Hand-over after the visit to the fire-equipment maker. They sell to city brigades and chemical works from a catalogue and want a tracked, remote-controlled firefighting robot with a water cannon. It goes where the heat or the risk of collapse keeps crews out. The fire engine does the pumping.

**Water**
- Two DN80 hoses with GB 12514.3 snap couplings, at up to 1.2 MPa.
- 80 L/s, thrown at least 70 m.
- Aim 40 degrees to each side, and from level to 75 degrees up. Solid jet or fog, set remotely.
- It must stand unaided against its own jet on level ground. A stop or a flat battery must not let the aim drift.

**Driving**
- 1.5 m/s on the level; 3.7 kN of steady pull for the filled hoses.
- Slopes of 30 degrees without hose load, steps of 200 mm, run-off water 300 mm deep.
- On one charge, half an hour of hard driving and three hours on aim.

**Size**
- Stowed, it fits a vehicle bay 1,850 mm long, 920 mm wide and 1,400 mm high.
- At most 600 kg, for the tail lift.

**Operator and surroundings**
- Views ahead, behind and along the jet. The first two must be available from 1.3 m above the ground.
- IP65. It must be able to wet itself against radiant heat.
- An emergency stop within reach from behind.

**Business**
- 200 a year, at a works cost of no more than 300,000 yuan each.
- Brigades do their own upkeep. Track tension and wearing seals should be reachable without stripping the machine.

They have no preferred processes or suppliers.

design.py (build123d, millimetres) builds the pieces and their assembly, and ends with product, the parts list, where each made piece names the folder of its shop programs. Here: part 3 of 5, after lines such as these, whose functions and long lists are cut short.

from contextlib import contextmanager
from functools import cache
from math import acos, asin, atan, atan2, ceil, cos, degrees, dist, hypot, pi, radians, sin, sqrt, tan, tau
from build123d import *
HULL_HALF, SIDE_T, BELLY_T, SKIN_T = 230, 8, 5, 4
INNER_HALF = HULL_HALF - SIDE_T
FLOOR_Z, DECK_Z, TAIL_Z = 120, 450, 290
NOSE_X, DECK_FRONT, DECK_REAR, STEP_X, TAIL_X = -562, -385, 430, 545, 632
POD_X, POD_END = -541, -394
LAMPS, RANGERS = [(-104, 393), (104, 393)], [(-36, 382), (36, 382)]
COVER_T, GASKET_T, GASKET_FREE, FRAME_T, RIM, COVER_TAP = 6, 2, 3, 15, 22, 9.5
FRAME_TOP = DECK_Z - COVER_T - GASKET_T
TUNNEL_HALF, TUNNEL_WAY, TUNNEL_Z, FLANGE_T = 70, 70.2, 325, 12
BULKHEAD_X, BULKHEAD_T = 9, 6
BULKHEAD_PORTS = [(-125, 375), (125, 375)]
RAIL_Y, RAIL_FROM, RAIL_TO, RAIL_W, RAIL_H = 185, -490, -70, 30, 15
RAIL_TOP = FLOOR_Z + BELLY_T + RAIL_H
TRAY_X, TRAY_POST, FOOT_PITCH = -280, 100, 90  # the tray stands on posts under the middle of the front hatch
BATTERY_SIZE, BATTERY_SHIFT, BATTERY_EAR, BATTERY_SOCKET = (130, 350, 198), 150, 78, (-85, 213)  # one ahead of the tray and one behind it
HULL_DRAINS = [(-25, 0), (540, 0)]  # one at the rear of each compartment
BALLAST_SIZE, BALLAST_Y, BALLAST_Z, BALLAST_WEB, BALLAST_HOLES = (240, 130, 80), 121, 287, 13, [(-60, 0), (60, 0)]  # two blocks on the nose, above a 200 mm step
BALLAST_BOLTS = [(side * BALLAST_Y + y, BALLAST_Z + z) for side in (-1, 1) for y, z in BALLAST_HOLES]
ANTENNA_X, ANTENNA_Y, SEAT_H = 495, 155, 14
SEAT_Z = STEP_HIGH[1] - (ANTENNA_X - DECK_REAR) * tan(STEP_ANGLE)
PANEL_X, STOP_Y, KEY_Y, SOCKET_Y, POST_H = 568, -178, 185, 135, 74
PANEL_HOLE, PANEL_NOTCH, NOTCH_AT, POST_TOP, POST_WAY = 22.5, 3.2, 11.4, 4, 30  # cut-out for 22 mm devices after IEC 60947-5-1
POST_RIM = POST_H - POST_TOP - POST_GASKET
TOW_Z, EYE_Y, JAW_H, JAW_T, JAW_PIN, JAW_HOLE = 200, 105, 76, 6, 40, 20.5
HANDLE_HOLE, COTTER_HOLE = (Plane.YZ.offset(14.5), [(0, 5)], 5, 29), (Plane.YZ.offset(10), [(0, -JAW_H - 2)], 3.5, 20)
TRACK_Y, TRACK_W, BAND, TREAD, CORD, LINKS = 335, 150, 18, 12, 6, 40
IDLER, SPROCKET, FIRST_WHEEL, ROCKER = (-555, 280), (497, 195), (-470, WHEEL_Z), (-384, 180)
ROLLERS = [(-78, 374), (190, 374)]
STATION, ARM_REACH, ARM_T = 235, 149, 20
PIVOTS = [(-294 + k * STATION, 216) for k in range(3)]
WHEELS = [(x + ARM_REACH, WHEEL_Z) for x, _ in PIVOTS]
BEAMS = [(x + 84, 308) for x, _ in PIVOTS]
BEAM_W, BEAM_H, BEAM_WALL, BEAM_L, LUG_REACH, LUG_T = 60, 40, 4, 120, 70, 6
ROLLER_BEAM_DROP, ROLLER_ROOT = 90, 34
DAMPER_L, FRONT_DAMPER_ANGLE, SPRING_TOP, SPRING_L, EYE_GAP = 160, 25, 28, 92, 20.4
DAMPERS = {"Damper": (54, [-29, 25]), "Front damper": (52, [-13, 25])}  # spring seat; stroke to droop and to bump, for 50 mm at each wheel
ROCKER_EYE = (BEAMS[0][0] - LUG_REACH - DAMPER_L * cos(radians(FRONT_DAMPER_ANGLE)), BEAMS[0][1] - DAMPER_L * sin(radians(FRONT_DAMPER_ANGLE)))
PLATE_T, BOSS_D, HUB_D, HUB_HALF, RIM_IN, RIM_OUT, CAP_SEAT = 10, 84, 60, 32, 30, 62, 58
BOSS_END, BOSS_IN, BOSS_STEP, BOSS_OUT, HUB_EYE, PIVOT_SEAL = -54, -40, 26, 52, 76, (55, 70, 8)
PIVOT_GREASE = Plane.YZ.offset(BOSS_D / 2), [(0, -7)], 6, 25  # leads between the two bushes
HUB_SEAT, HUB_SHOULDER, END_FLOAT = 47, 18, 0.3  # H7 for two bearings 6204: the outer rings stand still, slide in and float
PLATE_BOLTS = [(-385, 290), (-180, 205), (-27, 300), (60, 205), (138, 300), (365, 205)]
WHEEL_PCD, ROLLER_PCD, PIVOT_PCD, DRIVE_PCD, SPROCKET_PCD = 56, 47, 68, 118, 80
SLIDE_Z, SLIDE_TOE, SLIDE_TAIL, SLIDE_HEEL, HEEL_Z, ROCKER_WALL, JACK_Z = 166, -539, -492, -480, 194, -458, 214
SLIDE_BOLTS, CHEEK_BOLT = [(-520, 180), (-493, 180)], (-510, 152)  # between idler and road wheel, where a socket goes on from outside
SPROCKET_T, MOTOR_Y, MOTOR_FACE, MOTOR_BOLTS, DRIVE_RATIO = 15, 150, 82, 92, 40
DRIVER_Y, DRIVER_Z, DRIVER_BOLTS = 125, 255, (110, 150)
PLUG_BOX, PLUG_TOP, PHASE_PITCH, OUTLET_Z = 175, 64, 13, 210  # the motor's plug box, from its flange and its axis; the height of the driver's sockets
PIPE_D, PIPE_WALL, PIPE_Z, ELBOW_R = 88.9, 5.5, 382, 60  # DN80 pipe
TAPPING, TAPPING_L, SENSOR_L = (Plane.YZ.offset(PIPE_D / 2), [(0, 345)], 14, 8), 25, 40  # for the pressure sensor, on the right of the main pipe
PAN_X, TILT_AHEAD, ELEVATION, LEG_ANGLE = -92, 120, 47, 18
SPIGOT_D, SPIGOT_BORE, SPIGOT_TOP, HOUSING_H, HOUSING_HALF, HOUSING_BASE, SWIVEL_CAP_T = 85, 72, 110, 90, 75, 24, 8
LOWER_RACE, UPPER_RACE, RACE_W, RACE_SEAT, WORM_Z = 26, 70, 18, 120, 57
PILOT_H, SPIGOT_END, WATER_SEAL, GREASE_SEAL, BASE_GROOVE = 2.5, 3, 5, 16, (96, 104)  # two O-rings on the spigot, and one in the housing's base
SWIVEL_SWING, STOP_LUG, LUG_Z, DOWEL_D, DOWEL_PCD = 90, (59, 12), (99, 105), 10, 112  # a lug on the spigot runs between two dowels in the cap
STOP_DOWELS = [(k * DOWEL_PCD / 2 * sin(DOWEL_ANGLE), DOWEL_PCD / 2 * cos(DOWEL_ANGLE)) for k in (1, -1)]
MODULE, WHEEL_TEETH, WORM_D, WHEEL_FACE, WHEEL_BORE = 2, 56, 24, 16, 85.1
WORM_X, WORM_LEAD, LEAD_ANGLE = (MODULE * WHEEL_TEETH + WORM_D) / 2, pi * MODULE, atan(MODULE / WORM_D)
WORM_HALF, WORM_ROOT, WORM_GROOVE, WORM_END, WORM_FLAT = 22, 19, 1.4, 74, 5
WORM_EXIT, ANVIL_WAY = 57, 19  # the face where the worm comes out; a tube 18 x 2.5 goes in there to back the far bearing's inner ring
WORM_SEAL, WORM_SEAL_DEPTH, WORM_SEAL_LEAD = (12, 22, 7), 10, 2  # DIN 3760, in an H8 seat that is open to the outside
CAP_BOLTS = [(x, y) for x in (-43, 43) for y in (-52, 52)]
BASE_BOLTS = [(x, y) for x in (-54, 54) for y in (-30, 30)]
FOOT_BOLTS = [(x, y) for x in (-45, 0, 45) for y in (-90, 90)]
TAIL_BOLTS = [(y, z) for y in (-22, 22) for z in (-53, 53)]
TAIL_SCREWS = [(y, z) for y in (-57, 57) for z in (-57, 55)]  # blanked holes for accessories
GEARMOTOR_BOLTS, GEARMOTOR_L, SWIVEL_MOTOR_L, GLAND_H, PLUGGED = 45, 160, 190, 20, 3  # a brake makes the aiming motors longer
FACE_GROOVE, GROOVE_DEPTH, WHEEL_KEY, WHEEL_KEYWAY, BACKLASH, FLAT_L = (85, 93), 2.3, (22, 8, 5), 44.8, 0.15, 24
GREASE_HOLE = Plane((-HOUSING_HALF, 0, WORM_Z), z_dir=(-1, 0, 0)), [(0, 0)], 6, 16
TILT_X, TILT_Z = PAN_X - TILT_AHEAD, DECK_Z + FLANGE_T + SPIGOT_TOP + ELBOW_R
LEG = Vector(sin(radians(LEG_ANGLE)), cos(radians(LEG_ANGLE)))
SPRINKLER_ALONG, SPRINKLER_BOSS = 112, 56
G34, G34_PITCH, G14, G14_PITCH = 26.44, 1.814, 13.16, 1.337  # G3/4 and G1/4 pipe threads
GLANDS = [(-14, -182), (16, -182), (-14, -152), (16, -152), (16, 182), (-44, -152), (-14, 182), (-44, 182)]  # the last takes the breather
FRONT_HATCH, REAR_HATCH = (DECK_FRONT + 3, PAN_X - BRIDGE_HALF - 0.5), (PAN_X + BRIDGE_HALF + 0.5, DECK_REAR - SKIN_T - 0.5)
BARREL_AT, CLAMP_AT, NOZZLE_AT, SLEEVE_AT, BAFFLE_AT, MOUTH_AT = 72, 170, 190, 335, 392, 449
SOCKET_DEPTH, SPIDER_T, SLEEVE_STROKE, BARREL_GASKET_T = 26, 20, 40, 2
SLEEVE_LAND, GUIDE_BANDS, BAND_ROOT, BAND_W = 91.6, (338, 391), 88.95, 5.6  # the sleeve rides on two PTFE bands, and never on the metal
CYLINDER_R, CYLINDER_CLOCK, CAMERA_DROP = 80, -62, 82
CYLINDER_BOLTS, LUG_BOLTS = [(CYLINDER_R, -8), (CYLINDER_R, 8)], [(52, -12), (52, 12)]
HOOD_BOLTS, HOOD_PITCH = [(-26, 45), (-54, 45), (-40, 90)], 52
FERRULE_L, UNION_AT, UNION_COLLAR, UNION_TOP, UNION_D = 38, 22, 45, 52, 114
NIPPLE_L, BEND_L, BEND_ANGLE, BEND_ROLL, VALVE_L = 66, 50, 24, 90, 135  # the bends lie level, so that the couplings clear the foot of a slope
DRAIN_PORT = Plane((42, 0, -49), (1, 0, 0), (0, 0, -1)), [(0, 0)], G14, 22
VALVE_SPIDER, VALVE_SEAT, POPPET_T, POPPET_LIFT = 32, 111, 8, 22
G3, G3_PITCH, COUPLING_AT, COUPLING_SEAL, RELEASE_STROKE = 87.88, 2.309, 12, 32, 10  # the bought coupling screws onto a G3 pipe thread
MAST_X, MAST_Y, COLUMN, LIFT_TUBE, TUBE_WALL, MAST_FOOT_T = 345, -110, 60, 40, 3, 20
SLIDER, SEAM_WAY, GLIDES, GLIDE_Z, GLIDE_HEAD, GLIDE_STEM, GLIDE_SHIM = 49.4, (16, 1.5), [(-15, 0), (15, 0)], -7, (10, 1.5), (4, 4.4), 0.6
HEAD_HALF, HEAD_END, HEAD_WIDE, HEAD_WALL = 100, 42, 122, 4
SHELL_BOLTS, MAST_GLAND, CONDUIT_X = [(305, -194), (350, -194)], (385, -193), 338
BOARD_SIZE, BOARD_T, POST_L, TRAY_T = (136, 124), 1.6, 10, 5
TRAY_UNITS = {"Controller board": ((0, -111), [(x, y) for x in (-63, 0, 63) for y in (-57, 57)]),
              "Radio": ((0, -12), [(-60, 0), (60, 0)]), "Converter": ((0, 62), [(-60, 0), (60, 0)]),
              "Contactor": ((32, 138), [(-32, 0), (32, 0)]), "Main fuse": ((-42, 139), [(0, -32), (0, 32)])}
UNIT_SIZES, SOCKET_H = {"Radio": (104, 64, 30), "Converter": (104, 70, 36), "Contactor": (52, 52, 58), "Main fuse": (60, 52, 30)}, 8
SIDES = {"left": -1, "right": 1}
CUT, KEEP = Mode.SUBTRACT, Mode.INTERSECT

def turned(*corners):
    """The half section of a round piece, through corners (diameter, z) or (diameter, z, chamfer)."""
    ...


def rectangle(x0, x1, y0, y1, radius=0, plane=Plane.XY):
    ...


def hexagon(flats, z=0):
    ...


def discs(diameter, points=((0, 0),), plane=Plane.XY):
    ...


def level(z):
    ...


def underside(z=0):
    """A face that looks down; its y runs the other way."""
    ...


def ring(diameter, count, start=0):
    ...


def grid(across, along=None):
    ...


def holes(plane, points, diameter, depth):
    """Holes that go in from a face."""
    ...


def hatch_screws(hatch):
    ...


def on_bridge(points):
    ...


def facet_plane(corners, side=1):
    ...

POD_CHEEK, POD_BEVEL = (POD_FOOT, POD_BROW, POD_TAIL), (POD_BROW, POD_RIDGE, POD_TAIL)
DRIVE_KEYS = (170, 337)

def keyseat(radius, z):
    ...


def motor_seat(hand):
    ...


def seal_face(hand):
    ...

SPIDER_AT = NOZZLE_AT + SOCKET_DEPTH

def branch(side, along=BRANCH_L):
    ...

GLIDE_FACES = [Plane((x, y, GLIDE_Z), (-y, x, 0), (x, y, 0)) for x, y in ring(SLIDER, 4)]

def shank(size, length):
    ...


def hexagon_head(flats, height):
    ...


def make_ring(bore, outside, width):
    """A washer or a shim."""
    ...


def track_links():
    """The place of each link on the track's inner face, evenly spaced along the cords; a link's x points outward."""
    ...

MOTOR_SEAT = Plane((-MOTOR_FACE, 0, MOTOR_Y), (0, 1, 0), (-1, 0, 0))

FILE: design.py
def make_sleeve_cylinder():
    with BuildPart() as cylinder:
        extrude(rectangle(-19, 19, -18, 57, 14), 34)
        extrude(discs(30), 96)
        extrude(discs(36, [(0, 38)]), 160)
        for z in (72, 152):  # the motor's end shields
            extrude(discs(40, [(0, 38)], level(z)), 8)
        extrude(discs(12, [(0, 38)]), -6)
        extrude(discs(24, [(0, 38)], level(-6)), -12)  # knob of the hand override
        holes(level(96), [(0, 0)], 14.1, 81)
        holes(underside(), [(x - CYLINDER_R, y) for x, y in CYLINDER_BOLTS], 5, 12)
    return cylinder.part


ROD_END = SLEEVE_AT - 5 - NOZZLE_AT


def make_cylinder_rod():
    with BuildPart() as rod:
        revolve(turned((0, 15 + SLEEVE_STROKE), (14, 15 + SLEEVE_STROKE), (14, ROD_END), (8, ROD_END), (8, ROD_END + 17, 0.6), (0, ROD_END + 17)), Axis.Z)
    return rod.part


def camera_nose(length):
    """M48x1.5 round the window."""
    revolve(turned((0, 0), (48, 0), (48, length, 0.8), (36, length), (34, length - 2), (0, length - 2)), Axis.Z)


def make_head_camera():
    with BuildPart() as camera:
        revolve(turned((0, 0), (56, 0), (56, -42, 3), (14, -42), (14, -50), (0, -50)), Axis.Z)
        camera_nose(HEAD_WALL + 8)
    return camera.part


CAMERA_AXIS, CAMERA_FACE = -44, 112  # below the hood's roof, and ahead of its rear edge


def make_nozzle_camera():
    with BuildPart() as camera:
        extrude(rectangle(-36, 36, -38, 38, 4), -88)
        camera_nose(8)
        extrude(discs(16, plane=level(-88)), -16)
        for way in (-1, 1):
            extrude(discs(4, [(z - CAMERA_AXIS, along - CAMERA_FACE) for z, along in HOOD_BOLTS], Plane.XZ.offset(way * 38)), -way * 9, mode=CUT)
    return camera.part


VALVE_H = 94


def make_sprinkler_valve():
    coil_axis = Plane.YZ.shift_origin((0, 0, 48))
    with BuildPart() as valve:
        revolve(turned((0, -14), (G34, -14, 1), (G34, 0), (30, 0), (30, 26), (36, 28), (36, 68), (32, 70), (32, VALVE_H), (0, VALVE_H)), Axis.Z)
        for z in (0, VALVE_H - 18):
            extrude(hexagon(36, z), 16 if z == 0 else 18)
        extrude(discs(38, plane=coil_axis), 58)
        extrude(discs(50, plane=coil_axis.offset(58)), 48)
        extrude(discs(18, plane=coil_axis.offset(106)), 10)
        extrude(discs(18, [(86, 0)], level(4)), 24)
        holes(level(VALVE_H), [(0, 0)], G34, 19)
        Hole(8)
    return valve.part


def make_battery():
    (length, width, height), (socket_y, socket_top) = BATTERY_SIZE, BATTERY_SOCKET
    with BuildPart() as battery:
        extrude(rectangle(-length / 2, length / 2, -width / 2, width / 2, 8), height)
        extrude(rectangle(-55, BATTERY_EAR + 8, -196, 196, 6), 5)
        holes(level(5), [(BATTERY_EAR, -RAIL_Y), (BATTERY_EAR, RAIL_Y)], 7, 5)
        extrude(rectangle(-25, 25, socket_y - 18, socket_y + 18, 4), socket_top)  # keyed power socket
        extrude(rectangle(-55, 55, height - 4, height + 24, 8, Plane.YZ), 8, both=True)  # handle
        extrude(rectangle(-45, 45, height, height + 16, 4, Plane.YZ), 8, both=True, mode=CUT)
    return battery.part


def make_motor_driver():
    with BuildPart() as driver:
        extrude(rectangle(-64, 64, -83, 83, 5), 6)
        extrude(rectangle(-62, 62, -64, 64, 6), 46)
        for k in range(-4, 5):
            extrude(rectangle(13 * k - 1.5, 13 * k + 1.5, -20, 58, plane=level(46)), 10)
        for y0, y1 in ((-22, 22), (-46, -28), (28, 46)):  # keyed sockets for the phases, the brake and the encoder
            extrude(rectangle(y0, y1, OUTLET_Z - DRIVER_Z - 13, OUTLET_Z - DRIVER_Z + 13, 3, level(46)), 12)
        holes(level(6), grid(*DRIVER_BOLTS), 5.5, 6)
    return driver.part


def make_tray_unit(name):
    """A boxed unit on a foot with two holes."""
    screws, (length, width, height) = TRAY_UNITS[name][1], UNIT_SIZES[name]
    reach_x, reach_y = max(screws[1][0] + 7, length / 2), max(screws[1][1] + 7, width / 2)
    with BuildPart() as unit:
        extrude(rectangle(-reach_x, reach_x, -reach_y, reach_y, 5), 4)
        extrude(rectangle(-length / 2, length / 2, -width / 2, width / 2, 5), height)
        extrude(rectangle(6 - length / 2, length / 2 - 6, 6 - width / 2, width / 2 - 6, 2, level(height)), SOCKET_H)  # keyed sockets
        holes(level(4), screws, 4.5, 4)
    return unit.part


def panel_unit(thread, length, *head):
    with BuildPart() as unit:
        revolve(turned(*shank(thread, length), *head), Axis.Z)
    return unit.part


def make_lamp():
    return panel_unit(24, 16, (44, 0), (44, 9, 1.5), (36, 9), (36, 5), (0, 5))


def make_lamp_nut():
    with BuildPart() as nut:
        hexagon_head(30, 6)
        Hole(12)
    return nut.part


def make_lamp_lens():
    with BuildPart() as lens:
        revolve(turned((0, 5), (35.8, 5), (35.8, 8), (20, 10), (0, 10)), Axis.Z)
    return lens.part


def make_range_sensor():
    return panel_unit(18, 16, (28, 0), (28, 7, 1), (20, 7), (20, 5), (0, 5))


def panel_device(length, *head):
    """A one-piece 22 mm device, with a lug for the panel's notch."""
    with BuildPart() as device:
        add(panel_unit(22, length, *head))
        extrude(discs(PANEL_NOTCH - 0.3, [(0, NOTCH_AT)]), -3)
    return device.part


def make_ring_nut():
    with BuildPart() as nut:
        add(make_ring(22, 28, 5))
        holes(level(5), ring(30, 4), 4, 5)  # for a tube wrench
    return nut.part


def make_breather():
    return panel_unit(16, 6, (20, 0), (20, 7, 2), (0, 7))


def make_drain_plug():  # DIN 908
    with BuildPart() as plug:
        add(panel_unit(G14, 12, (18, 0), (18, 3, 0.5), (0, 3)))
        extrude(hexagon(6, 3), -7, mode=CUT)
    return plug.part


def make_pressure_sensor():
    with BuildPart() as sensor:
        add(panel_unit(G14, 11, (18, 0), (18, SENSOR_L - 10, 1), (12, SENSOR_L - 10), (12, SENSOR_L), (0, SENSOR_L)))
        extrude(hexagon(19), 8)
    return sensor.part


def make_stop_button():
    return panel_device(40, (30, 0), (30, 6), (22, 6), (22, 10), (40, 10), (40, 20), (34, 26), (18, 29), (0, 29))


def make_key_switch():
    with BuildPart() as switch:
        add(panel_device(22, (30, 0), (30, 10, 2), (0, 10)))
        extrude(rectangle(-10, 10, 8, 32, 4, Plane.XZ), 1.5, both=True)
    return switch.part


def make_charge_socket():
    return panel_device(22, (32, 0), (32, 4), (28, 4), (28, 20, 2), (0, 20))


def make_antenna():
    return panel_unit(16, 12, (40, 0), (40, 34, 4), (30, 38), (30, 88, 3), (12, 88), (10, 160), (4, 165), (4, 446), (12, 450), (12, 502), (3, 506), (3, 870), (0, 870))

# ---------------------------------------------------------------- where each copy stands, in the order of assembly

places, bodies, joins, order, benches = {}, {"hull": []}, [], [], []
joints, loops, couples, springs, drives, stops = [], [], [], [], [], []
FLIP, HERE = Rot(180, 0, 0), Location()
UP, DOWN, FORWARD, BACK = Vector(0, 0, 1), Vector(0, 0, -1), Vector(-1, 0, 0), Vector(1, 0, 0)


def point(place, x=0, y=0, z=0):
    return list((place * Pos(x, y, z)).position)


def axis(place, x=0, y=0, z=1):
    return (place * Pos(x, y, z)).position - place.position


def at(place, points, z=0):
    return [place * Pos(x, y, z) for x, y in points]


def outward(side, spot, y=TRACK_Y):
    """A round piece on the given side, its z pointing away from the hull."""
    return Plane((spot[0], side * y, spot[1]), (1, 0, 0), (0, side, 0)).location


def upright(y, thickness, spot=(0, 0)):
    """A plate that is drawn in side view, with its middle at y."""
    return Pos(spot[0], y + thickness / 2, spot[1]) * Rot(90, 0, 0)


def name_copies(piece, where, body):
    names = []
    for place in where if isinstance(where, list) else [where]:
        places.setdefault(piece, []).append(place)
        names.append(f"{piece}-{len(places[piece])}")
    bodies.setdefault(body, []).extend(names)
    return names


def step(names, way, travel, **words):
    move = {} if "path" in words or "in_place" in words else {"from": list(way), "travel": travel}
    (benches[-1] if benches else order).append({"put": names, **move, **words})


def put(piece, where, body="hull", way=None, travel=60, **words):
    """One step: the copies come in along their own z, or from the given way."""
    names = name_copies(piece, where, body)
    step(names, axis(places[piece][-1]) if way is None else way, travel, **words)
    return names if isinstance(where, list) else names[0]


def put_unit(parts, place, way=None, travel=60, **words):
    """The fixed and the moving parts of one bought unit, each on its body."""
    names = [name_copies(piece, place * (shift[0] if shift else HERE), body)[0] for piece, body, *shift in parts]
    step(names, axis(place) if way is None else way, travel, **words)
    return names


@contextmanager
def aside(name, way=UP, travel=100, **words):
    """What is put together on the bench, and then fitted as one."""
    benches.append([])
    yield
    order.append({"group": name, "steps": benches.pop()})
    step([f"@{name}"], way, travel, **words)


def join(how, first, *others):
    joins.extend([first, other, how] for other in others)


def joint(name, kind, on, moves, place, way=None, **words):
    joints.append({"name": name, "type": kind, "on": on, "moves": moves, "at": point(place), "axis": list(axis(place) if way is None else way), **words})


def bearing(name, place, inner_body, outer_body, **words):
    return put_unit([(f"{name} inner ring", inner_body), (f"{name} outer ring", outer_body)], place, **words)


TAIL_PORT = Plane((STEP_X, 0, PIPE_Z), (0, 1, 0), (1, 0, 0)).location
SENSOR_PORT = TAIL_PORT * FLIP * TAPPING[0].location * Pos(*TAPPING[1][0])
BULKHEAD = Plane.YZ.offset(BULKHEAD_X).location
TRAY = Pos(TRAY_X, 0, RAIL_TOP + TRAY_POST)
BATTERIES = [Pos(TRAY_X, 0, RAIL_TOP) * Rot(0, 0, angle) * Pos(-BATTERY_SHIFT, 0, 0) for angle in (0, 180)]
MAST = Pos(MAST_X, MAST_Y, 0)
PAN = Pos(PAN_X, 0, DECK_Z + FLANGE_T)
JET = Pos(TILT_X, 0, TILT_Z) * Rot(0, ELEVATION - 90, 0)
TILT = JET * Plane((0, ELBOW_R + FLANGE_T, 0), (1, 0, 0), (0, 1, 0)).location
SPRINKLER = Pos(PAN_X, 0, TILT_Z + SPRINKLER_BOSS) * Pos(LEG * SPRINKLER_ALONG)
ACROSS = Vector(0, 1, 0)


def weld_hull():  # TIG welded in a jig; every seam of the skin and the bulkhead runs unbroken, and is leak-tested; outer seams and the edges beside them are dressed with a flap disc
    belly = put("Belly", HERE)
    join("weld", belly, *put("Bolt M12x35", at(Plane.YZ.offset(NOSE_X + BELLY_T).location, BALLAST_BOLTS)))  # for the ballast; their heads are welded tight all round
    for side in (-1, 1):
        rail = put("Floor rail", Pos(0, side * RAIL_Y, FLOOR_Z + BELLY_T), way=ACROSS * side)
        claws = put("Battery claw", [upright(side * RAIL_Y, LUG_T, (RAIL_FROM, RAIL_TOP)), Pos(RAIL_TO, side * RAIL_Y, RAIL_TOP) * Rot(0, 0, 180) * upright(0, LUG_T)], way=ACROSS * side)
        join("weld", rail, belly, *claws)
    sides = []
    for name, side in SIDES.items():
        with aside(f"{name} hull side", ACROSS * side, 60):  # the bolts' heads are welded tight all round: the running gear comes off from outside
            sides.append(put("Hull side", upright(side * (HULL_HALF - SIDE_T / 2), SIDE_T)))
            join("weld", sides[-1], *put("Bolt M12x35", [outward(side, p, INNER_HALF) * FLIP for p in PLATE_BOLTS]))
    join("weld", belly, *sides)
    bulkhead = put("Bulkhead", BULKHEAD, way=UP, travel=350)
    join("weld", bulkhead, belly, *sides)
    with aside("main pipe", travel=150):
        pipe = put("Main pipe", TAIL_PORT * FLIP)
        riser = put("Elbow", Pos(PAN_X, 0, FRAME_TOP) * FLIP, way=FORWARD)
        join("weld", pipe, put("Sensor boss", SENSOR_PORT))
    frame = put("Deck frame", Pos(0, 0, FRAME_TOP - FRAME_T), path=[[8, 0, 0], [0, 0, 60]])
    tail_step = put("Tail step", HERE, way=BACK, travel=220)
    join("weld", tail_step, belly, *sides)
    tail_flange = put("Tail flange", TAIL_PORT, travel=100)
    join("weld", pipe, riser, tail_flange, bulkhead)
    lintel = put("Tunnel lintel", Plane.YZ.offset(DECK_REAR - SKIN_T).location, way=UP)
    join("weld", lintel, tail_step, frame)
    join("weld", put("Pipe tunnel", Pos((DECK_REAR + STEP_X) / 2, 0, DECK_Z) * Rot(0, 0, 90), travel=150), tail_step, tail_flange, lintel)
    join("weld", frame, belly, *sides, tail_step)
    join("weld", put("Deck bridge", Pos(PAN_X, 0, FRAME_TOP)), frame, riser, *sides)
    pod = put("Lamp pod", HERE, travel=120)
    join("weld", pod, belly)
    cheeks, bevels = [put(piece, [facet_plane(corners, -1).offset(-SKIN_T).location, facet_plane(corners).location], way=UP, travel=120)
                      for piece, corners in (("Pod cheek", POD_CHEEK), ("Pod bevel", POD_BEVEL))]
    for cheek, bevel in zip(cheeks, bevels):
        join("weld", cheek, pod, belly)
        join("weld", bevel, pod, cheek)
    join("weld", tail_step, *put("Antenna seat", [Pos(ANTENNA_X, s * ANTENNA_Y, SEAT_Z) for s in (-1, 1)], travel=100))
    join("weld", belly, put("Stop post", Pos(PANEL_X, STOP_Y, TAIL_Z), travel=180), put("Tow jaw", Pos(TAIL_X, 0, TOW_Z), way=BACK))


def fit_drive(name, side):
    sprocket_body, rotor_body, away = f"{name} sprocket", f"{name} rotor", ACROSS * side
    link = min(track_links(), key=lambda place: -place.position.X).position
    fixed = outward(side, SPROCKET, 0)
    turning = fixed * Rot(0, 0, -side * degrees(atan2(link.Y - SPROCKET[1], link.X - SPROCKET[0])))
    motor_seat = fixed * MOTOR_SEAT.location * Rot(0, 0, 90 * side)
    with aside(f"{name} drive", path=[[0, -24 * side, 0], [-163, 0, 0], [0, 0, 350]]):
        case, output, quill = put_unit([("Reducer case", "hull"), ("Reducer output", sprocket_body, fixed.inverse() * turning), ("Reducer input", rotor_body, fixed.inverse() * motor_seat)], fixed)
        motor, rotor = put_unit([("Drive motor", "hull"), ("Drive rotor", rotor_body)], motor_seat)
        put("Cap screw M8x25", at(motor_seat, grid(MOTOR_BOLTS), 12), travel=260)
    with aside(f"{name} drive shaft", away, 200):
        shaft = put("Drive shaft", turning, sprocket_body)
        inboard = bearing("Drive bearing", fixed * Pos(0, 0, 225), sprocket_body, "hull", travel=160)
        put("Bearing spacer", fixed * Pos(0, 0, 243), sprocket_body, travel=140)
        housing = put("Drive housing", fixed, travel=160)
        outboard = bearing("Drive bearing", fixed * Pos(0, 0, 286), sprocket_body, "hull", travel=100)
        for z, way in zip(DRIVE_KEYS, (-away, away)):
            put("Drive key", turning * keyseat(15, z).location, sprocket_body, path=[list(axis(turning, 6, 0, 0)), list(way * 80)])
        seal = put("Shaft seal", fixed * Pos(0, 0, 306), travel=80)
        put("O-ring 132x3", fixed * Pos(0, 0, HULL_HALF + 1.15), way=-away, travel=120)
    join("press", shaft, inboard[0], outboard[0])
    join("press", housing, seal)
    put("Bonded seal M8", at(fixed, ring(DRIVE_PCD, 6), HULL_HALF + FLANGE_T), travel=180)
    put("Cap screw M8x35", at(fixed, ring(DRIVE_PCD, 6), HULL_HALF + FLANGE_T + 1), travel=180)
    with aside(f"{name} sprocket and hub", away):
        put("Sprocket hub", turning, sprocket_body)
        sprocket = put("Sprocket", turning * Pos(0, 0, TRACK_Y - SPROCKET_T / 2), sprocket_body)
        put("Cap screw M8x25", at(turning, ring(SPROCKET_PCD, 6, 30), TRACK_Y + SPROCKET_T / 2), sprocket_body)
    with aside(f"{name} end washer", away):
        put("End washer", fixed * Pos(0, 0, 370), sprocket_body)
        put("O-ring 48x3", fixed * Pos(0, 0, 371.15), sprocket_body, -away)
    put("Bonded seal M12", fixed * Pos(0, 0, 378), sprocket_body)
    put("Bolt M12x30", turning * Pos(0, 0, 379.5), sprocket_body)
    joint(sprocket_body, "hinge", "hull", sprocket_body, outward(side, SPROCKET), -ACROSS)
    joint(rotor_body, "hinge", "hull", rotor_body, motor_seat)
    couples.append({"follows": rotor_body, "drive": sprocket_body, "ratio": DRIVE_RATIO * side, "between": [quill, output], "unit": True})
    drives.append({"joint": sprocket_body, "by": [motor, rotor], "rated": 276, "peak": 368, "speed": 720, "brake": True})
    return sprocket


def fit_electrics():
    put("Grommet", at(BULKHEAD, BULKHEAD_PORTS), path=[[30, 0, 0], [0, 0, 150]])
    for side in (-1, 1):
        driver = BULKHEAD * Pos(side * DRIVER_Y, DRIVER_Z, BULKHEAD_T)
        put("Motor driver", driver, path=[[20, 0, 0], [0, 0, 300]])
        put("Cap screw M5x12", at(driver, grid(*DRIVER_BOLTS), 6), path=[[80, 0, 0], [0, 0, 300]])
    put("Bonded seal M12", SENSOR_PORT * Pos(0, 0, TAPPING_L), path=[[0, 10, 0], [0, 0, 100]])
    put("Pressure sensor", SENSOR_PORT * Pos(0, 0, TAPPING_L + 1.5), path=[[0, 15, 0], [0, 0, 100]])
    for battery in BATTERIES:  # lowered through the hatch and pushed under its claws; its two screws stay under the opening
        put("Battery", battery, path=[list(axis(battery, 50, 0, 0)), [0, 0, 20], list(axis(battery, BATTERY_SHIFT - 60, 0, 0)), [0, 0, 310]])
        put("Cap screw M6x16", at(battery, [(BATTERY_EAR, -RAIL_Y), (BATTERY_EAR, RAIL_Y)], 5), travel=330)
    put("Tray post", at(TRAY, grid(FOOT_PITCH, 2 * RAIL_Y), -TRAY_POST), travel=330)
    with aside("electronics", travel=230):
        put("Tray", TRAY)
        for name, ((x, y), screws) in TRAY_UNITS.items():
            seat = TRAY * Pos(x, y, 5)
            if name == "Controller board":
                put("Board post", at(seat, screws))
                put(name, seat * Pos(0, 0, POST_L))
                put("Cap screw M3x6", at(seat, screws, POST_L + BOARD_T))
            else:
                put(name, seat, travel=90)
                put("Cap screw M4x8", at(seat, screws, 4), travel=90)
    put("Cap screw M6x16", at(TRAY, grid(FOOT_PITCH, 2 * RAIL_Y), TRAY_T), travel=230)
    pod_face = Plane((POD_X - SKIN_T, 0, 0), (0, -1, 0), (-1, 0, 0)).location
    for place in at(pod_face, LAMPS):
        put_unit([("Lamp", "hull"), ("Lamp lens", "hull")], place)
    put("Lamp nut", [place * FLIP for place in at(pod_face, LAMPS, -SKIN_T)], path=[[TRAY_X - POD_X, 0, 0], [0, 0, 100]])
    put("Range sensor", at(pod_face, RANGERS))


def fit_tow_points():
    eyes = at(Plane.YZ.offset(TAIL_X).location, [(-EYE_Y, TOW_Z), (EYE_Y, TOW_Z)])
    put("Bonded seal M12", eyes, travel=100)
    put("Eye bolt", [eye * Pos(0, 0, 1.5) * Rot(0, 0, 90) for eye in eyes], travel=100)
    put("Nut M12", [eye * Pos(0, 0, -BELLY_T) * FLIP for eye in eyes], path=[[-300, 0, 0], [0, 0, 300]])
    pin = Pos(TAIL_X + JAW_PIN, 0, TOW_Z + JAW_H / 2)
    with aside("tow pin", travel=320):
        tow_pin = put("Tow pin", pin, "tow pin")
        join("press", tow_pin, *put("Pin handle", at(pin * Plane.YZ.location, HANDLE_HOLE[1]), "tow pin"))
    join("snap", tow_pin, put("Spring cotter", pin * Pos(0, *COTTER_HOLE[1][0]), "tow pin", BACK))
    joint("tow pin", "hinge", "hull", "tow pin", pin)


def fit_hull_fittings():
    """Key switch and socket go in from above, and get their ring nuts from inside the empty drive compartment."""
    for device, y in (("Key switch", KEY_Y), ("Charge socket", SOCKET_Y)):
        put(device, Pos(PANEL_X, y, TAIL_Z), travel=200)
        put("Ring nut", Pos(PANEL_X, y, TAIL_Z - BELLY_T) * FLIP, path=[[0, 0, -50], [-300, -y / 2, 0], [0, 0, 300]])
    drains = at(underside(FLOOR_Z).location, HULL_DRAINS)
    put("Bonded seal M12", drains)
    put("Drain plug", [drain * Pos(0, 0, 1.5) for drain in drains])


def fit_stop_button():
    post = Pos(PANEL_X, STOP_Y, TAIL_Z)
    put("Post gasket", post * Pos(0, 0, POST_RIM - 0.2), travel=120)
    with aside("stop button", travel=160):
        put("Stop plate", post * Pos(0, 0, POST_H))
        put("Stop collar", post)
        put("Stop button", post * Pos(0, 0, POST_H))
        put("Ring nut", post * Pos(0, 0, POST_H - POST_TOP) * FLIP)


def fit_ballast():
    nose = Plane((NOSE_X, 0, BALLAST_Z), (0, -1, 0), (-1, 0, 0)).location
    for side in (-1, 1):
        block = nose * Pos(side * BALLAST_Y, 0, 0)
        put("Ballast block", block)
        put("Lock nut M12", at(block, BALLAST_HOLES, BALLAST_WEB), travel=120)


def close_deck():
    for end, hatch in (("Front", FRONT_HATCH), ("Rear", REAR_HATCH)):
        put(f"{end} gasket", Pos(0, 0, FRAME_TOP))
        put("Cover spacer", at(HERE, hatch_screws(hatch), FRAME_TOP))
        put(f"{end} cover", Pos(0, 0, DECK_Z - COVER_T))
        put("Countersunk screw M6x16", at(HERE, hatch_screws(hatch), DECK_Z))
    put("Gland M16", at(HERE, on_bridge(GLANDS[:-1]), DECK_Z))
    put("Breather", at(HERE, on_bridge(GLANDS[-1:]), DECK_Z))
    put("Gland M12", Pos(*MAST_GLAND, DECK_Z))


def weld_beam(side, plate, spot):
    beam = put("Spring beam", outward(side, spot, HULL_HALF + PLATE_T), travel=180)
    join("weld", beam, plate, put("Beam cap", upright(side * (HULL_HALF + PLATE_T + BEAM_L + BEAM_WALL / 2), BEAM_WALL, spot), way=ACROSS * side))
    return beam


def fit_side_plate(name, side):
    away = ACROSS * side
    with aside(f"{name} side plate", away, 160):
        plate = put("Side plate", upright(side * (HULL_HALF + PLATE_T / 2), PLATE_T))
        join("weld", plate, *put("Pivot stub", [outward(side, p) for p in (ROCKER, *PIVOTS)]))
        for x, z in ROLLERS:
            stub, beam = put("Roller stub", outward(side, (x, z)), travel=180), weld_beam(side, plate, (x, z - ROLLER_BEAM_DROP))
            foot = Plane((x - side * LUG_T / 2, side * (HULL_HALF + PLATE_T), z - ROLLER_BEAM_DROP + BEAM_H / 2), away, (side, 0, 0))
            join("weld", plate, stub)
            join("weld", put("Roller gusset", foot.location, way=away, travel=180), plate, beam, stub)
        for x, z in BEAMS:
            beam = weld_beam(side, plate, (x, z))
            for way in (-1, 1) if (x, z) == BEAMS[0] else (1,):
                lugs = [upright(side * TRACK_Y + k * (EYE_GAP + LUG_T) / 2, LUG_T, (x + way * LUG_REACH, z)) * Rot(0, 0, 90 - 90 * way) for k in (-1, 1)]
                join("weld", beam, *put("Spring lug", lugs, path=[[4 * way, 0, 0], list(away * 100)]))
    put("Lock nut M12", [outward(side, p, HULL_HALF + PLATE_T) for p in PLATE_BOLTS], travel=220)


def cap_on(piece, place, body, circle, height):
    put(piece, place, body)
    put(f"Button screw M5x{12 if height < 7 else 16 if height < 10 else 20}", at(place, ring(circle, 4), height), body)


def fit_axle(place, carrier, body):
    axle = put("Wheel axle", place, body, travel=140)
    for face in (place, place * FLIP):
        join("press", axle, bearing("Wheel bearing", face * Pos(0, 0, HUB_SHOULDER), body, carrier)[0])


def fit_twin_wheel(kind, place, carrier, body):
    tyres = []
    for face in (place * FLIP, place):
        put("Wheel shim", face * Pos(0, 0, HUB_HALF), body)
        with aside(f"{body}, {'outer' if tyres else 'inner'}", axis(face), 60):
            wheel = put(f"{kind} wheel", face, body)
            tyres.append(put(f"{kind} tyre", face, body))
        join("overmould", tyres[-1], wheel)
        put("Washer M16", face * Pos(0, 0, 43), body)
        put("Lock nut M16", face * Pos(0, 0, 46), body)
        cap_on("Wheel cap", face * Pos(0, 0, CAP_SEAT), body, WHEEL_PCD, 13)
    joint(body, "hinge", carrier, body, place, -ACROSS)
    return body, tyres


def bush_eye(side, spot, owner, body, sleeve_body):
    """The bush is pressed into its eye, and the sleeve is slipped into the bush."""
    middle = upright(side * TRACK_Y, 0, spot)
    join("press", owner, put("Eye bush", middle * Pos(0, 0, -ARM_T / 2), body))
    put("Eye sleeve", middle, sleeve_body)


def bolt_eye(side, spot, body):
    half = EYE_GAP / 2 + LUG_T
    put("Bolt M10x45", outward(side, spot, TRACK_Y + half), body, travel=120)
    put("Lock nut M10", outward(side, spot, TRACK_Y - half) * FLIP, body, travel=60)


def arm_swing(pivot, low_eye, high_eye, stroke):
    """The angles from rest at which the damper meets its end stops."""
    crank, frame = dist(pivot, low_eye), dist(pivot, high_eye)
    rest, *ends = [degrees(acos((crank ** 2 + frame ** 2 - (DAMPER_L - travel) ** 2) / (2 * crank * frame))) for travel in (0, *stroke)]
    return [int(100 * (rest - end)) / 100 for end in ends]


def clamp_idler(side, body):
    """Both bolts are worked from outside, with wheels and track on."""
    middle = (Vector(SLIDE_BOLTS[0]) + Vector(SLIDE_BOLTS[1])) / 2
    put("Nut bar", outward(side, tuple(middle)) * FLIP * Pos(0, 0, ARM_T / 2 + LUG_T), body)
    seats = [outward(side, p) * Pos(0, 0, ARM_T / 2 + LUG_T) for p in SLIDE_BOLTS]
    put("Washer M10", seats, body, travel=120)
    put("Bolt M10x45", [seat * Pos(0, 0, 2) for seat in seats], body, travel=120)


def fit_station(name, side, coil_spring, pivot, wheel, low_eye, high_eye):
    """One sprung arm with its wheels and damper. The front one is a rocker that also carries the idler."""
    arm_body, damper_body, rod_body, away = f"{name} arm", f"{name} damper", f"{name} damper rod", ACROSS * side
    hinge, running = outward(side, pivot), []
    damper = Pos(high_eye[0], side * TRACK_Y, high_eye[1]) * Rot(0, degrees(atan2(high_eye[0] - low_eye[0], high_eye[1] - low_eye[1])), 0)
    clocked = hinge * Rot(0, 0, 90 * side)  # the grease nipple points down
    bump, kind = (ACROSS, "Front damper") if pivot == ROCKER else (-ACROSS, "Damper")
    stroke = DAMPERS[kind][1]
    swing = arm_swing(pivot, low_eye, high_eye, stroke)
    joint(arm_body, "hinge", "hull", arm_body, hinge, bump, range=swing)
    with aside(arm_body, away, 160, turn={"at": point(hinge), "axis": list(-bump), "angle": 13}):  # pushed on hanging, then swung up into the lugs
        arm = put("Rocker" if pivot == ROCKER else "Swing arm", upright(side * TRACK_Y, ARM_T, pivot), arm_body)
        boss, hub = put("Pivot boss", clocked, arm_body, travel=80), put("Wheel hub", outward(side, wheel), arm_body, travel=100)
        join("weld", arm, boss, hub)
        if pivot == ROCKER:
            join("weld", arm, put("Tension cheek", upright(side * (TRACK_Y - (ARM_T + LUG_T) / 2), LUG_T, IDLER), arm_body, -away))
        join("press", boss, put("Pivot bush", hinge * Pos(0, 0, BOSS_STEP), arm_body), put("Pivot bush", hinge * Pos(0, 0, BOSS_IN) * FLIP, arm_body))
        join("press", boss, put("Pivot seal", hinge * Pos(0, 0, BOSS_END), arm_body, -away))  # its lip faces out, so that fresh grease flushes the pivot
        put("Grease nipple", at(clocked * PIVOT_GREASE[0].location, PIVOT_GREASE[1]), arm_body)
        bush_eye(side, low_eye, arm, arm_body, rod_body)
        with aside(f"{name} spring unit", axis(damper), 120):
            shell, rod = put_unit([(f"{kind} body", damper_body), (f"{kind} rod", rod_body)], damper)
            bush_eye(side, high_eye, shell, damper_body, "hull")
            spring = put(coil_spring, damper * Pos(0, 0, -SPRING_TOP - SPRING_L), damper_body, travel=160)  # the split seat is slipped in after it
        bolt_eye(side, low_eye, rod_body)
        if pivot == ROCKER:
            with aside(f"{name} idler", FORWARD, 120):
                slide = put("Idler slide", upright(side * TRACK_Y, ARM_T, IDLER), arm_body)
                idler_hub = put("Wheel hub", outward(side, IDLER), arm_body)
                jack = Plane((ROCKER_WALL - 6.4, side * TRACK_Y, JACK_Z), (0, 1, 0), (1, 0, 0)).location
                with aside(f"{name} jack screw", BACK):
                    put("Bolt M10x55", jack, arm_body)
                    put("Nut M10", jack * Pos(0, 0, SLIDE_TAIL - ROCKER_WALL + 6.4), arm_body, FORWARD)
                fit_axle(outward(side, IDLER), arm_body, f"{name} idler")
            join("weld", slide, idler_hub)
            put("Tension cheek", upright(side * (TRACK_Y + (ARM_T + LUG_T) / 2), LUG_T, IDLER), arm_body, away, 120)
            cheek_seat = outward(side, CHEEK_BOLT) * Pos(0, 0, ARM_T / 2 + LUG_T)
            put("Washer M10", cheek_seat, arm_body, travel=120)
            put("Bolt M10x25", cheek_seat * Pos(0, 0, 2), arm_body, travel=120)
            running.append(fit_twin_wheel("Idler", outward(side, IDLER) * Rot(0, 0, 80), arm_body, f"{name} idler"))
        fit_axle(outward(side, wheel), arm_body, f"{name} wheel")
        running.append(fit_twin_wheel("Road", outward(side, wheel) * Rot(0, 0, wheel[0] % 90), arm_body, f"{name} wheel"))
        if pivot == ROCKER:
            clamp_idler(side, arm_body)
    put("Large washer M16", hinge * Pos(0, 0, 29.3))
    put("Lock nut M16", hinge * Pos(0, 0, 32.3))
    cap_on("Pivot cap", hinge * Pos(0, 0, BOSS_OUT), arm_body, PIVOT_PCD, 6)
    bolt_eye(side, high_eye, "hull")
    joint(damper_body, "hinge", "hull", damper_body, damper, ACROSS, range=[-1.5, 0.5] if pivot == ROCKER else [-4, 5])
    joint(rod_body, "slide", damper_body, rod_body, damper, range=stroke)
    stops.extend({"joint": arm_body, "at": end, "between": [rod, shell]} for end in swing)
    loops.append({"between": [rod_body, arm_body], "at": point(damper, z=-DAMPER_L), "axis": list(ACROSS)})
    springs.append({"copy": spring, "from": [damper_body, point(damper, z=-SPRING_TOP)], "to": [rod_body, point(damper, z=-SPRING_TOP - SPRING_L)]})
    return running


def fit_running_gear(name, side, sprocket):
    running = fit_station(f"{name} front", side, "Front spring", ROCKER, FIRST_WHEEL, ROCKER_EYE, (BEAMS[0][0] - LUG_REACH, BEAMS[0][1]))
    for which, pivot, wheel, (x, z) in zip(("second", "third", "fourth"), PIVOTS, WHEELS, BEAMS):
        running += fit_station(f"{name} {which}", side, "Rear spring" if which == "fourth" else "Road spring", pivot, wheel, (x + LUG_REACH, z - DAMPER_L), (x + LUG_REACH, z))
    for which, spot in zip(("front", "rear"), ROLLERS):
        body, place = f"{name} {which} top roller", outward(side, spot) * Rot(0, 0, 35)
        with aside(body, axis(place), 160):
            roller = put("Top roller", place, body)
            for face in (place, place * FLIP):
                join("press", roller, bearing("Roller bearing", face * Pos(0, 0, 48), "hull", body)[1])
        put("Roller clip", place * Pos(0, 0, CAP_SEAT + 0.05))
        cap_on("Roller cap", place * Pos(0, 0, CAP_SEAT), body, ROLLER_PCD, 8)
        joint(body, "hinge", "hull", body, place, -ACROSS)
        running.append((body, [roller]))
    track = put("Track", upright(side * TRACK_Y, 0), in_place="wound")
    couples.extend({"follows": body, "drive": f"{name} sprocket", "between": [tyres[::side][-1], sprocket], "belt": track} for body, tyres in running)


SPIGOT_CLOCK = {"pan": 0, "tilt": SWIVEL_SWING / 2 - ELEVATION}  # the tilt's lug meets its dowels level and upright


def worm_clock(name):
    return Rot(0, 0, WHEEL_TEETH * SPIGOT_CLOCK[name])


def fit_swivel(name, frame, hand, spigot, spigot_body, housing_body):
    """Cap, bearings and worm wheel go onto the spigot; the housing goes over them, the worm is screwed in, and its seal follows from outside."""
    free_end, worm_body = -axis(frame), f"{name} worm"
    keyed, worm_place = frame * Rot(0, 0, SPIGOT_CLOCK[name]), frame * motor_seat(hand).offset(-HOUSING_HALF).location * worm_clock(name)
    put("O-ring 87x3", frame * Pos(0, 0, HOUSING_H + 3), spigot_body, free_end, 100)  # keeps the spray out of the gear
    with aside(f"{name} cap", free_end, 110):
        cap = put("Swivel cap", frame, housing_body)  # its face is bedded on the housing in anaerobic flange sealant
        dowels = put("Stop dowel", at(frame, STOP_DOWELS, HOUSING_H + 0.2), housing_body)
    upper = bearing("Swivel bearing", frame * Pos(0, 0, UPPER_RACE), spigot_body, housing_body, way=free_end, travel=90)
    put("Wheel key", keyed * keyseat(SPIGOT_D / 2 - 3, WORM_Z).location, spigot_body, path=[list(axis(keyed, 10, 0, 0)), list(free_end * 80)])
    wheel = put("Worm wheel", keyed, spigot_body, free_end, 80)
    lower = bearing("Swivel bearing", frame * Pos(0, 0, LOWER_RACE), spigot_body, housing_body, way=free_end)
    put("Spigot ring", frame * Pos(0, 0, LOWER_RACE - 3.05), spigot_body, free_end)
    for groove in (GREASE_SEAL, WATER_SEAL):
        put("O-ring 80x3", frame * Pos(0, 0, groove + 2), spigot_body, free_end)
    swung = {"turn": {"at": point(frame), "axis": list(free_end), "angle": ELEVATION}} if name == "tilt" else {}  # it passes the elbow with the worm on top
    with aside(f"{name} housing", free_end, 260, **swung):
        housing = put(f"{name.capitalize()} housing", frame, housing_body)
        far = bearing("Worm bearing", worm_place * Pos(0, 0, -40), worm_body, housing_body, travel=130)
        put("Grease nipple", frame * GREASE_HOLE[0].location, housing_body)
        put("O-ring 96x3", frame * Pos(0, 0, GROOVE_DEPTH / 2), housing_body, free_end)
    for x, y in CAP_BOLTS:
        put("Bolt M8x20", frame * Pos(x, y, HOUSING_H + SWIVEL_CAP_T), housing_body, path=[list(axis(frame) * 21), list(axis(frame, 2 * x, 0, 0) if name == "pan" else axis(frame, 0, 2 * y, 0))])
    worm = put("Worm", worm_place, worm_body, travel=160, lead=WORM_LEAD, at=point(worm_place))  # pressed home with a tube anvil under the far inner ring
    near = bearing("Worm bearing", worm_place * Pos(0, 0, 30), worm_body, housing_body)  # pressed on with the worm's free end on the anvil
    seal = put("Worm seal", worm_place * Pos(0, 0, WORM_SEAL_DEPTH - WORM_EXIT - WORM_SEAL[2]), housing_body, -axis(worm_place))  # over a sleeve that covers the flat
    put("Worm shim", worm_place * Pos(0, 0, 40), housing_body)  # peeled to leave the bearings 0.02 to 0.07 of end play under the motor's pilot
    join("press", spigot, upper[0], lower[0])
    join("press", cap, *dowels)
    join("press", housing, seal)
    join("press", worm, far[0], near[0])
    joint(worm_body, "hinge", housing_body, worm_body, worm_place)
    couples.append({"follows": worm_body, "drive": name, "ratio": -WHEEL_TEETH, "between": [worm, wheel]})
    return dowels


def fit_swivel_motor(name, frame, hand, housing_body):
    seat = frame * motor_seat(hand).location
    unit = put_unit([("Swivel motor", housing_body), ("Swivel motor shaft", f"{name} worm", worm_clock(name))], seat)  # its flange is bedded in anaerobic flange sealant
    put("Cap screw M4x12", at(seat, grid(GEARMOTOR_BOLTS), 6), housing_body, travel=180)
    drives.append({"joint": name, "by": unit, "rated": 100, "peak": 150, "speed": 12, "brake": True})  # 4.1 N m x 56 x 0.49 = 112; the motor's spring-applied brake backs the worm


def fit_monitor():
    put("O-ring 85x3", Pos(PAN_X, 0, DECK_Z + 1.15))
    joint("pan", "hinge", "hull", "loop", PAN, range=[-SWIVEL_SWING / 2, SWIVEL_SWING / 2])
    joint("tilt", "hinge", "loop", "barrel", TILT, range=[-ELEVATION, 85 - ELEVATION])
    with aside("monitor"):
        loop = put("Loop", Pos(PAN_X, 0, TILT_Z), "loop")
        elbow = put("Elbow", PAN * Pos(0, 0, SPIGOT_TOP) * Rot(0, 0, 90 - LEG_ANGLE), "loop", -LEG)
        pan_spigot, tilt_spigot = put("Swivel spigot", PAN, "loop", DOWN), put("Swivel spigot", TILT * Rot(0, 0, SPIGOT_CLOCK["tilt"]), "loop", -ACROSS, 250)
        join("weld", elbow, loop, pan_spigot)
        join("weld", loop, tilt_spigot)
        _, dowel = fit_swivel("tilt", TILT, -1, tilt_spigot, "loop", "barrel")  # upward, the controller stops 5 degrees short of the other dowel
        stops.append({"joint": "tilt", "at": -ELEVATION, "between": [tilt_spigot, dowel]})
        for way, dowel in zip((-1, 1), fit_swivel("pan", PAN, 1, pan_spigot, "loop", "hull")):
            stops.append({"joint": "pan", "at": way * SWIVEL_SWING / 2, "between": [pan_spigot, dowel]})
        knob = PAN * seal_face(1).offset(1).location
        put("Pan knob", knob, "pan worm")
        put("Set screw M6x12", knob * Plane((WORM_FLAT + 12, 0, 8), z_dir=(1, 0, 0)).location, "pan worm")
        with aside("outlet", -ACROSS, 180):
            flange = put("Outlet flange", TILT, "barrel")
            outlet = put("Elbow", JET * Plane((0, ELBOW_R, 0), (0, 0, 1), (0, -1, 0)).location, "barrel")
            join("weld", outlet, flange, put("Outlet collar", JET, "barrel"))
        put("Cap screw M8x25", at(TILT * FLIP, BASE_BOLTS, FLANGE_T), "barrel", travel=180)
        put("Monitor foot", PAN, way=DOWN, travel=100)
        put("Countersunk screw M8x25", at(PAN * FLIP, BASE_BOLTS, FLANGE_T))
    put("Cap screw M10x30", at(PAN, FOOT_BOLTS), travel=40)
    fit_swivel_motor("pan", PAN, 1, "hull")
    fit_swivel_motor("tilt", TILT, -1, "barrel")
    put("Sprinkler valve", SPRINKLER, "loop", travel=250)
    put("Sprinkler body", SPRINKLER * Pos(0, 0, VALVE_H), "loop", travel=150)
    put("Sprinkler cap", SPRINKLER * Pos(0, 0, VALVE_H + 130), "loop")


def fit_nozzle():
    ear = JET * Rot(0, 0, CYLINDER_CLOCK)
    cylinder = ear * Pos(CYLINDER_R, 0, NOZZLE_AT)
    hood = JET * Plane((-CAMERA_DROP, 0, CLAMP_AT + 56), (0, 1, 0), (1, 0, 0)).location
    camera = JET * Pos(CAMERA_AXIS - CAMERA_DROP, 0, CLAMP_AT + CAMERA_FACE)
    with aside("barrel", axis(JET), 200):
        barrel = put("Barrel", JET, "barrel")
        put("Barrel gasket", JET * Pos(0, 0, BARREL_AT + SOCKET_DEPTH - 2), "barrel", -axis(JET))
    with aside("barrel clamp", axis(JET), 120):
        clamp = put("Barrel clamp", JET * Pos(0, 0, CLAMP_AT), "barrel")
        put("Camera hood", hood, "barrel", -axis(hood))
        put("Cap screw M5x12", at(hood * Pos(0, (NOZZLE_AT - CLAMP_AT) / 2 - 56, -3) * FLIP, ring(HOOD_PITCH, 2)), "barrel", travel=100)
        put("Nozzle camera", camera, "barrel", travel=120)
        for way in (-1, 1):
            put("Button screw M4x10", [hood * Plane((way * 41, along - 56, z), z_dir=(way, 0, 0)).location for z, along in HOOD_BOLTS], "barrel")
        put("Bezel", camera, "barrel")
    put("Cap screw M6x30", JET * Plane((15, 65, (CLAMP_AT + NOZZLE_AT) / 2), z_dir=(1, 0, 0)).location, "barrel", travel=140)
    join("clamp", clamp, barrel)
    with aside("nozzle", axis(JET), 120):
        put("Nozzle body", JET, "barrel")
        with aside("baffle stem", -axis(JET), 240):
            put("Spider", JET * Pos(0, 0, SPIDER_AT), "barrel")
            put("Baffle stem", JET, "barrel")
            put("Lock nut M12", JET * Pos(0, 0, SPIDER_AT) * FLIP, "barrel")
        put("Barrel gasket", JET * Pos(0, 0, SPIDER_AT - 2), "barrel", -axis(JET))
        put("Baffle", JET * Pos(0, 0, BAFFLE_AT), "barrel")
        put("O-ring 87x3", JET * Pos(0, 0, 386), "barrel")
        put("Guide band", [JET * Pos(0, 0, z + 0.05) for z in GUIDE_BANDS], "barrel", in_place="wound")
    unit = put_unit([("Sleeve cylinder", "barrel"), ("Cylinder rod", "sleeve")], cylinder, travel=240)
    put("Cap screw M5x30", [place * FLIP for place in at(ear, CYLINDER_BOLTS, CLAMP_AT)], "barrel")
    with aside("sleeve", axis(JET), 120):
        put("Sleeve", ear, "sleeve")
        put("Sleeve lug", ear * Pos(0, 0, SLEEVE_AT - 5), "sleeve", -axis(JET))
        put("Cap screw M5x16", [place * FLIP for place in at(ear, LUG_BOLTS, SLEEVE_AT - 5)], "sleeve")
    put("Lock nut M8", ear * Pos(CYLINDER_R, 0, SLEEVE_AT), "sleeve", travel=130)
    joint("sleeve", "slide", "barrel", "sleeve", JET * Pos(0, 0, SLEEVE_AT), range=[-SLEEVE_STROKE, 0])
    drives.append({"joint": "sleeve", "by": unit, "rated": 500, "peak": 600, "speed": 8, "brake": True})  # it has no brake but a screw that locks itself

def fit_inlets():
    junction = Pos(STEP_X + FLANGE_T, 0, PIPE_Z)
    put("Button screw M4x6", at(TAIL_PORT, TAIL_SCREWS, FLANGE_T), travel=160)
    put("O-ring 85x3", TAIL_PORT * Pos(0, 0, FLANGE_T - 1.15), travel=160)
    with aside("junction", BACK, 160):
        casting = put("Junction", junction)
        join("weld", casting, *[put("Inlet ferrule", junction * branch(side).location) for side in (-1, 1)])
        put("Drain cock", junction * DRAIN_PORT[0].location)
    for y, z in TAIL_BOLTS:
        put("Cap screw M8x25", TAIL_PORT * Pos(y, z, 2 * FLANGE_T), path=[[28, 0, 0], [0, 0, z / 4], [160, 0, 0]])
    for name, side in SIDES.items():
        socket = junction * branch(side).location
        bend = socket * Pos(0, 0, NIPPLE_L) * Rot(0, 0, 180 - side * BEND_ROLL) * Rot(0, BEND_ANGLE / 2, 0)
        valve, poppet_body = bend * Pos(0, 0, BEND_L) * Rot(0, BEND_ANGLE / 2, 0), f"{name} check valve"
        mouth, ring_body = valve * Pos(0, 0, VALVE_L), f"{name} release ring"
        with aside(f"{name} inlet", axis(socket)):
            nipple = put("Inlet nipple", socket)
            put("Union nut", socket)  # captive once the bend is welded on
            wedge, body = put("Inlet bend", bend), put("Valve body", valve)
            spider = put("Spider", valve * Pos(0, 0, VALVE_SPIDER), travel=120)
            put("Spider clip", valve * Pos(0, 0, VALVE_SPIDER + SPIDER_T + 0.05), travel=100)
            spring = put("Valve spring", valve * Pos(0, 0, VALVE_SPIDER + SPIDER_T), travel=100)
            poppet = put("Poppet", valve * Pos(0, 0, VALVE_SEAT), poppet_body, travel=120)
            with aside(f"{name} valve seat", axis(valve)):
                seat = put("Valve seat", mouth)
                put("O-ring 96x3", valve * Pos(0, 0, VALVE_L - 2), way=-axis(valve))
            put("O-ring 75x3", socket * Pos(0, 0, UNION_AT + 7), way=-axis(socket))
        join("weld", wedge, nipple, body)
        join("press", body, spider)
        put("Coupling gasket", mouth * Pos(0, 0, COUPLING_SEAL - 0.2))
        coupling, release = put_unit([("Hose coupling", "hull"), ("Release ring", ring_body)], mouth)
        joint(ring_body, "slide", "hull", ring_body, mouth * Pos(0, 0, 60), range=[0, RELEASE_STROKE], holds_by="hand")
        stops.extend({"joint": ring_body, "at": end, "between": [release, coupling]} for end in (0, RELEASE_STROKE))
        joint(poppet_body, "slide", "hull", poppet_body, valve * Pos(0, 0, VALVE_SEAT), -axis(valve), range=[0, POPPET_LIFT])
        springs.append({"copy": spring, "from": ["hull", point(valve, z=VALVE_SPIDER + SPIDER_T)], "to": [poppet_body, point(valve, z=VALVE_SEAT - POPPET_T)]})
        stops.extend([{"joint": poppet_body, "at": 0, "between": [poppet, seat]}, {"joint": poppet_body, "at": POPPET_LIFT, "between": [poppet, spider]}])


def fit_glides(owner, place, body):
    for face in GLIDE_FACES:
        way_in = [list(face.z_dir * 10), list(face.x_dir * 160)]
        put("Glide shim", at(place * face.location, GLIDES), body, path=way_in)
        join("press", owner, *put("Glide button", at(place * face.location, GLIDES, GLIDE_SHIM), body, path=way_in))
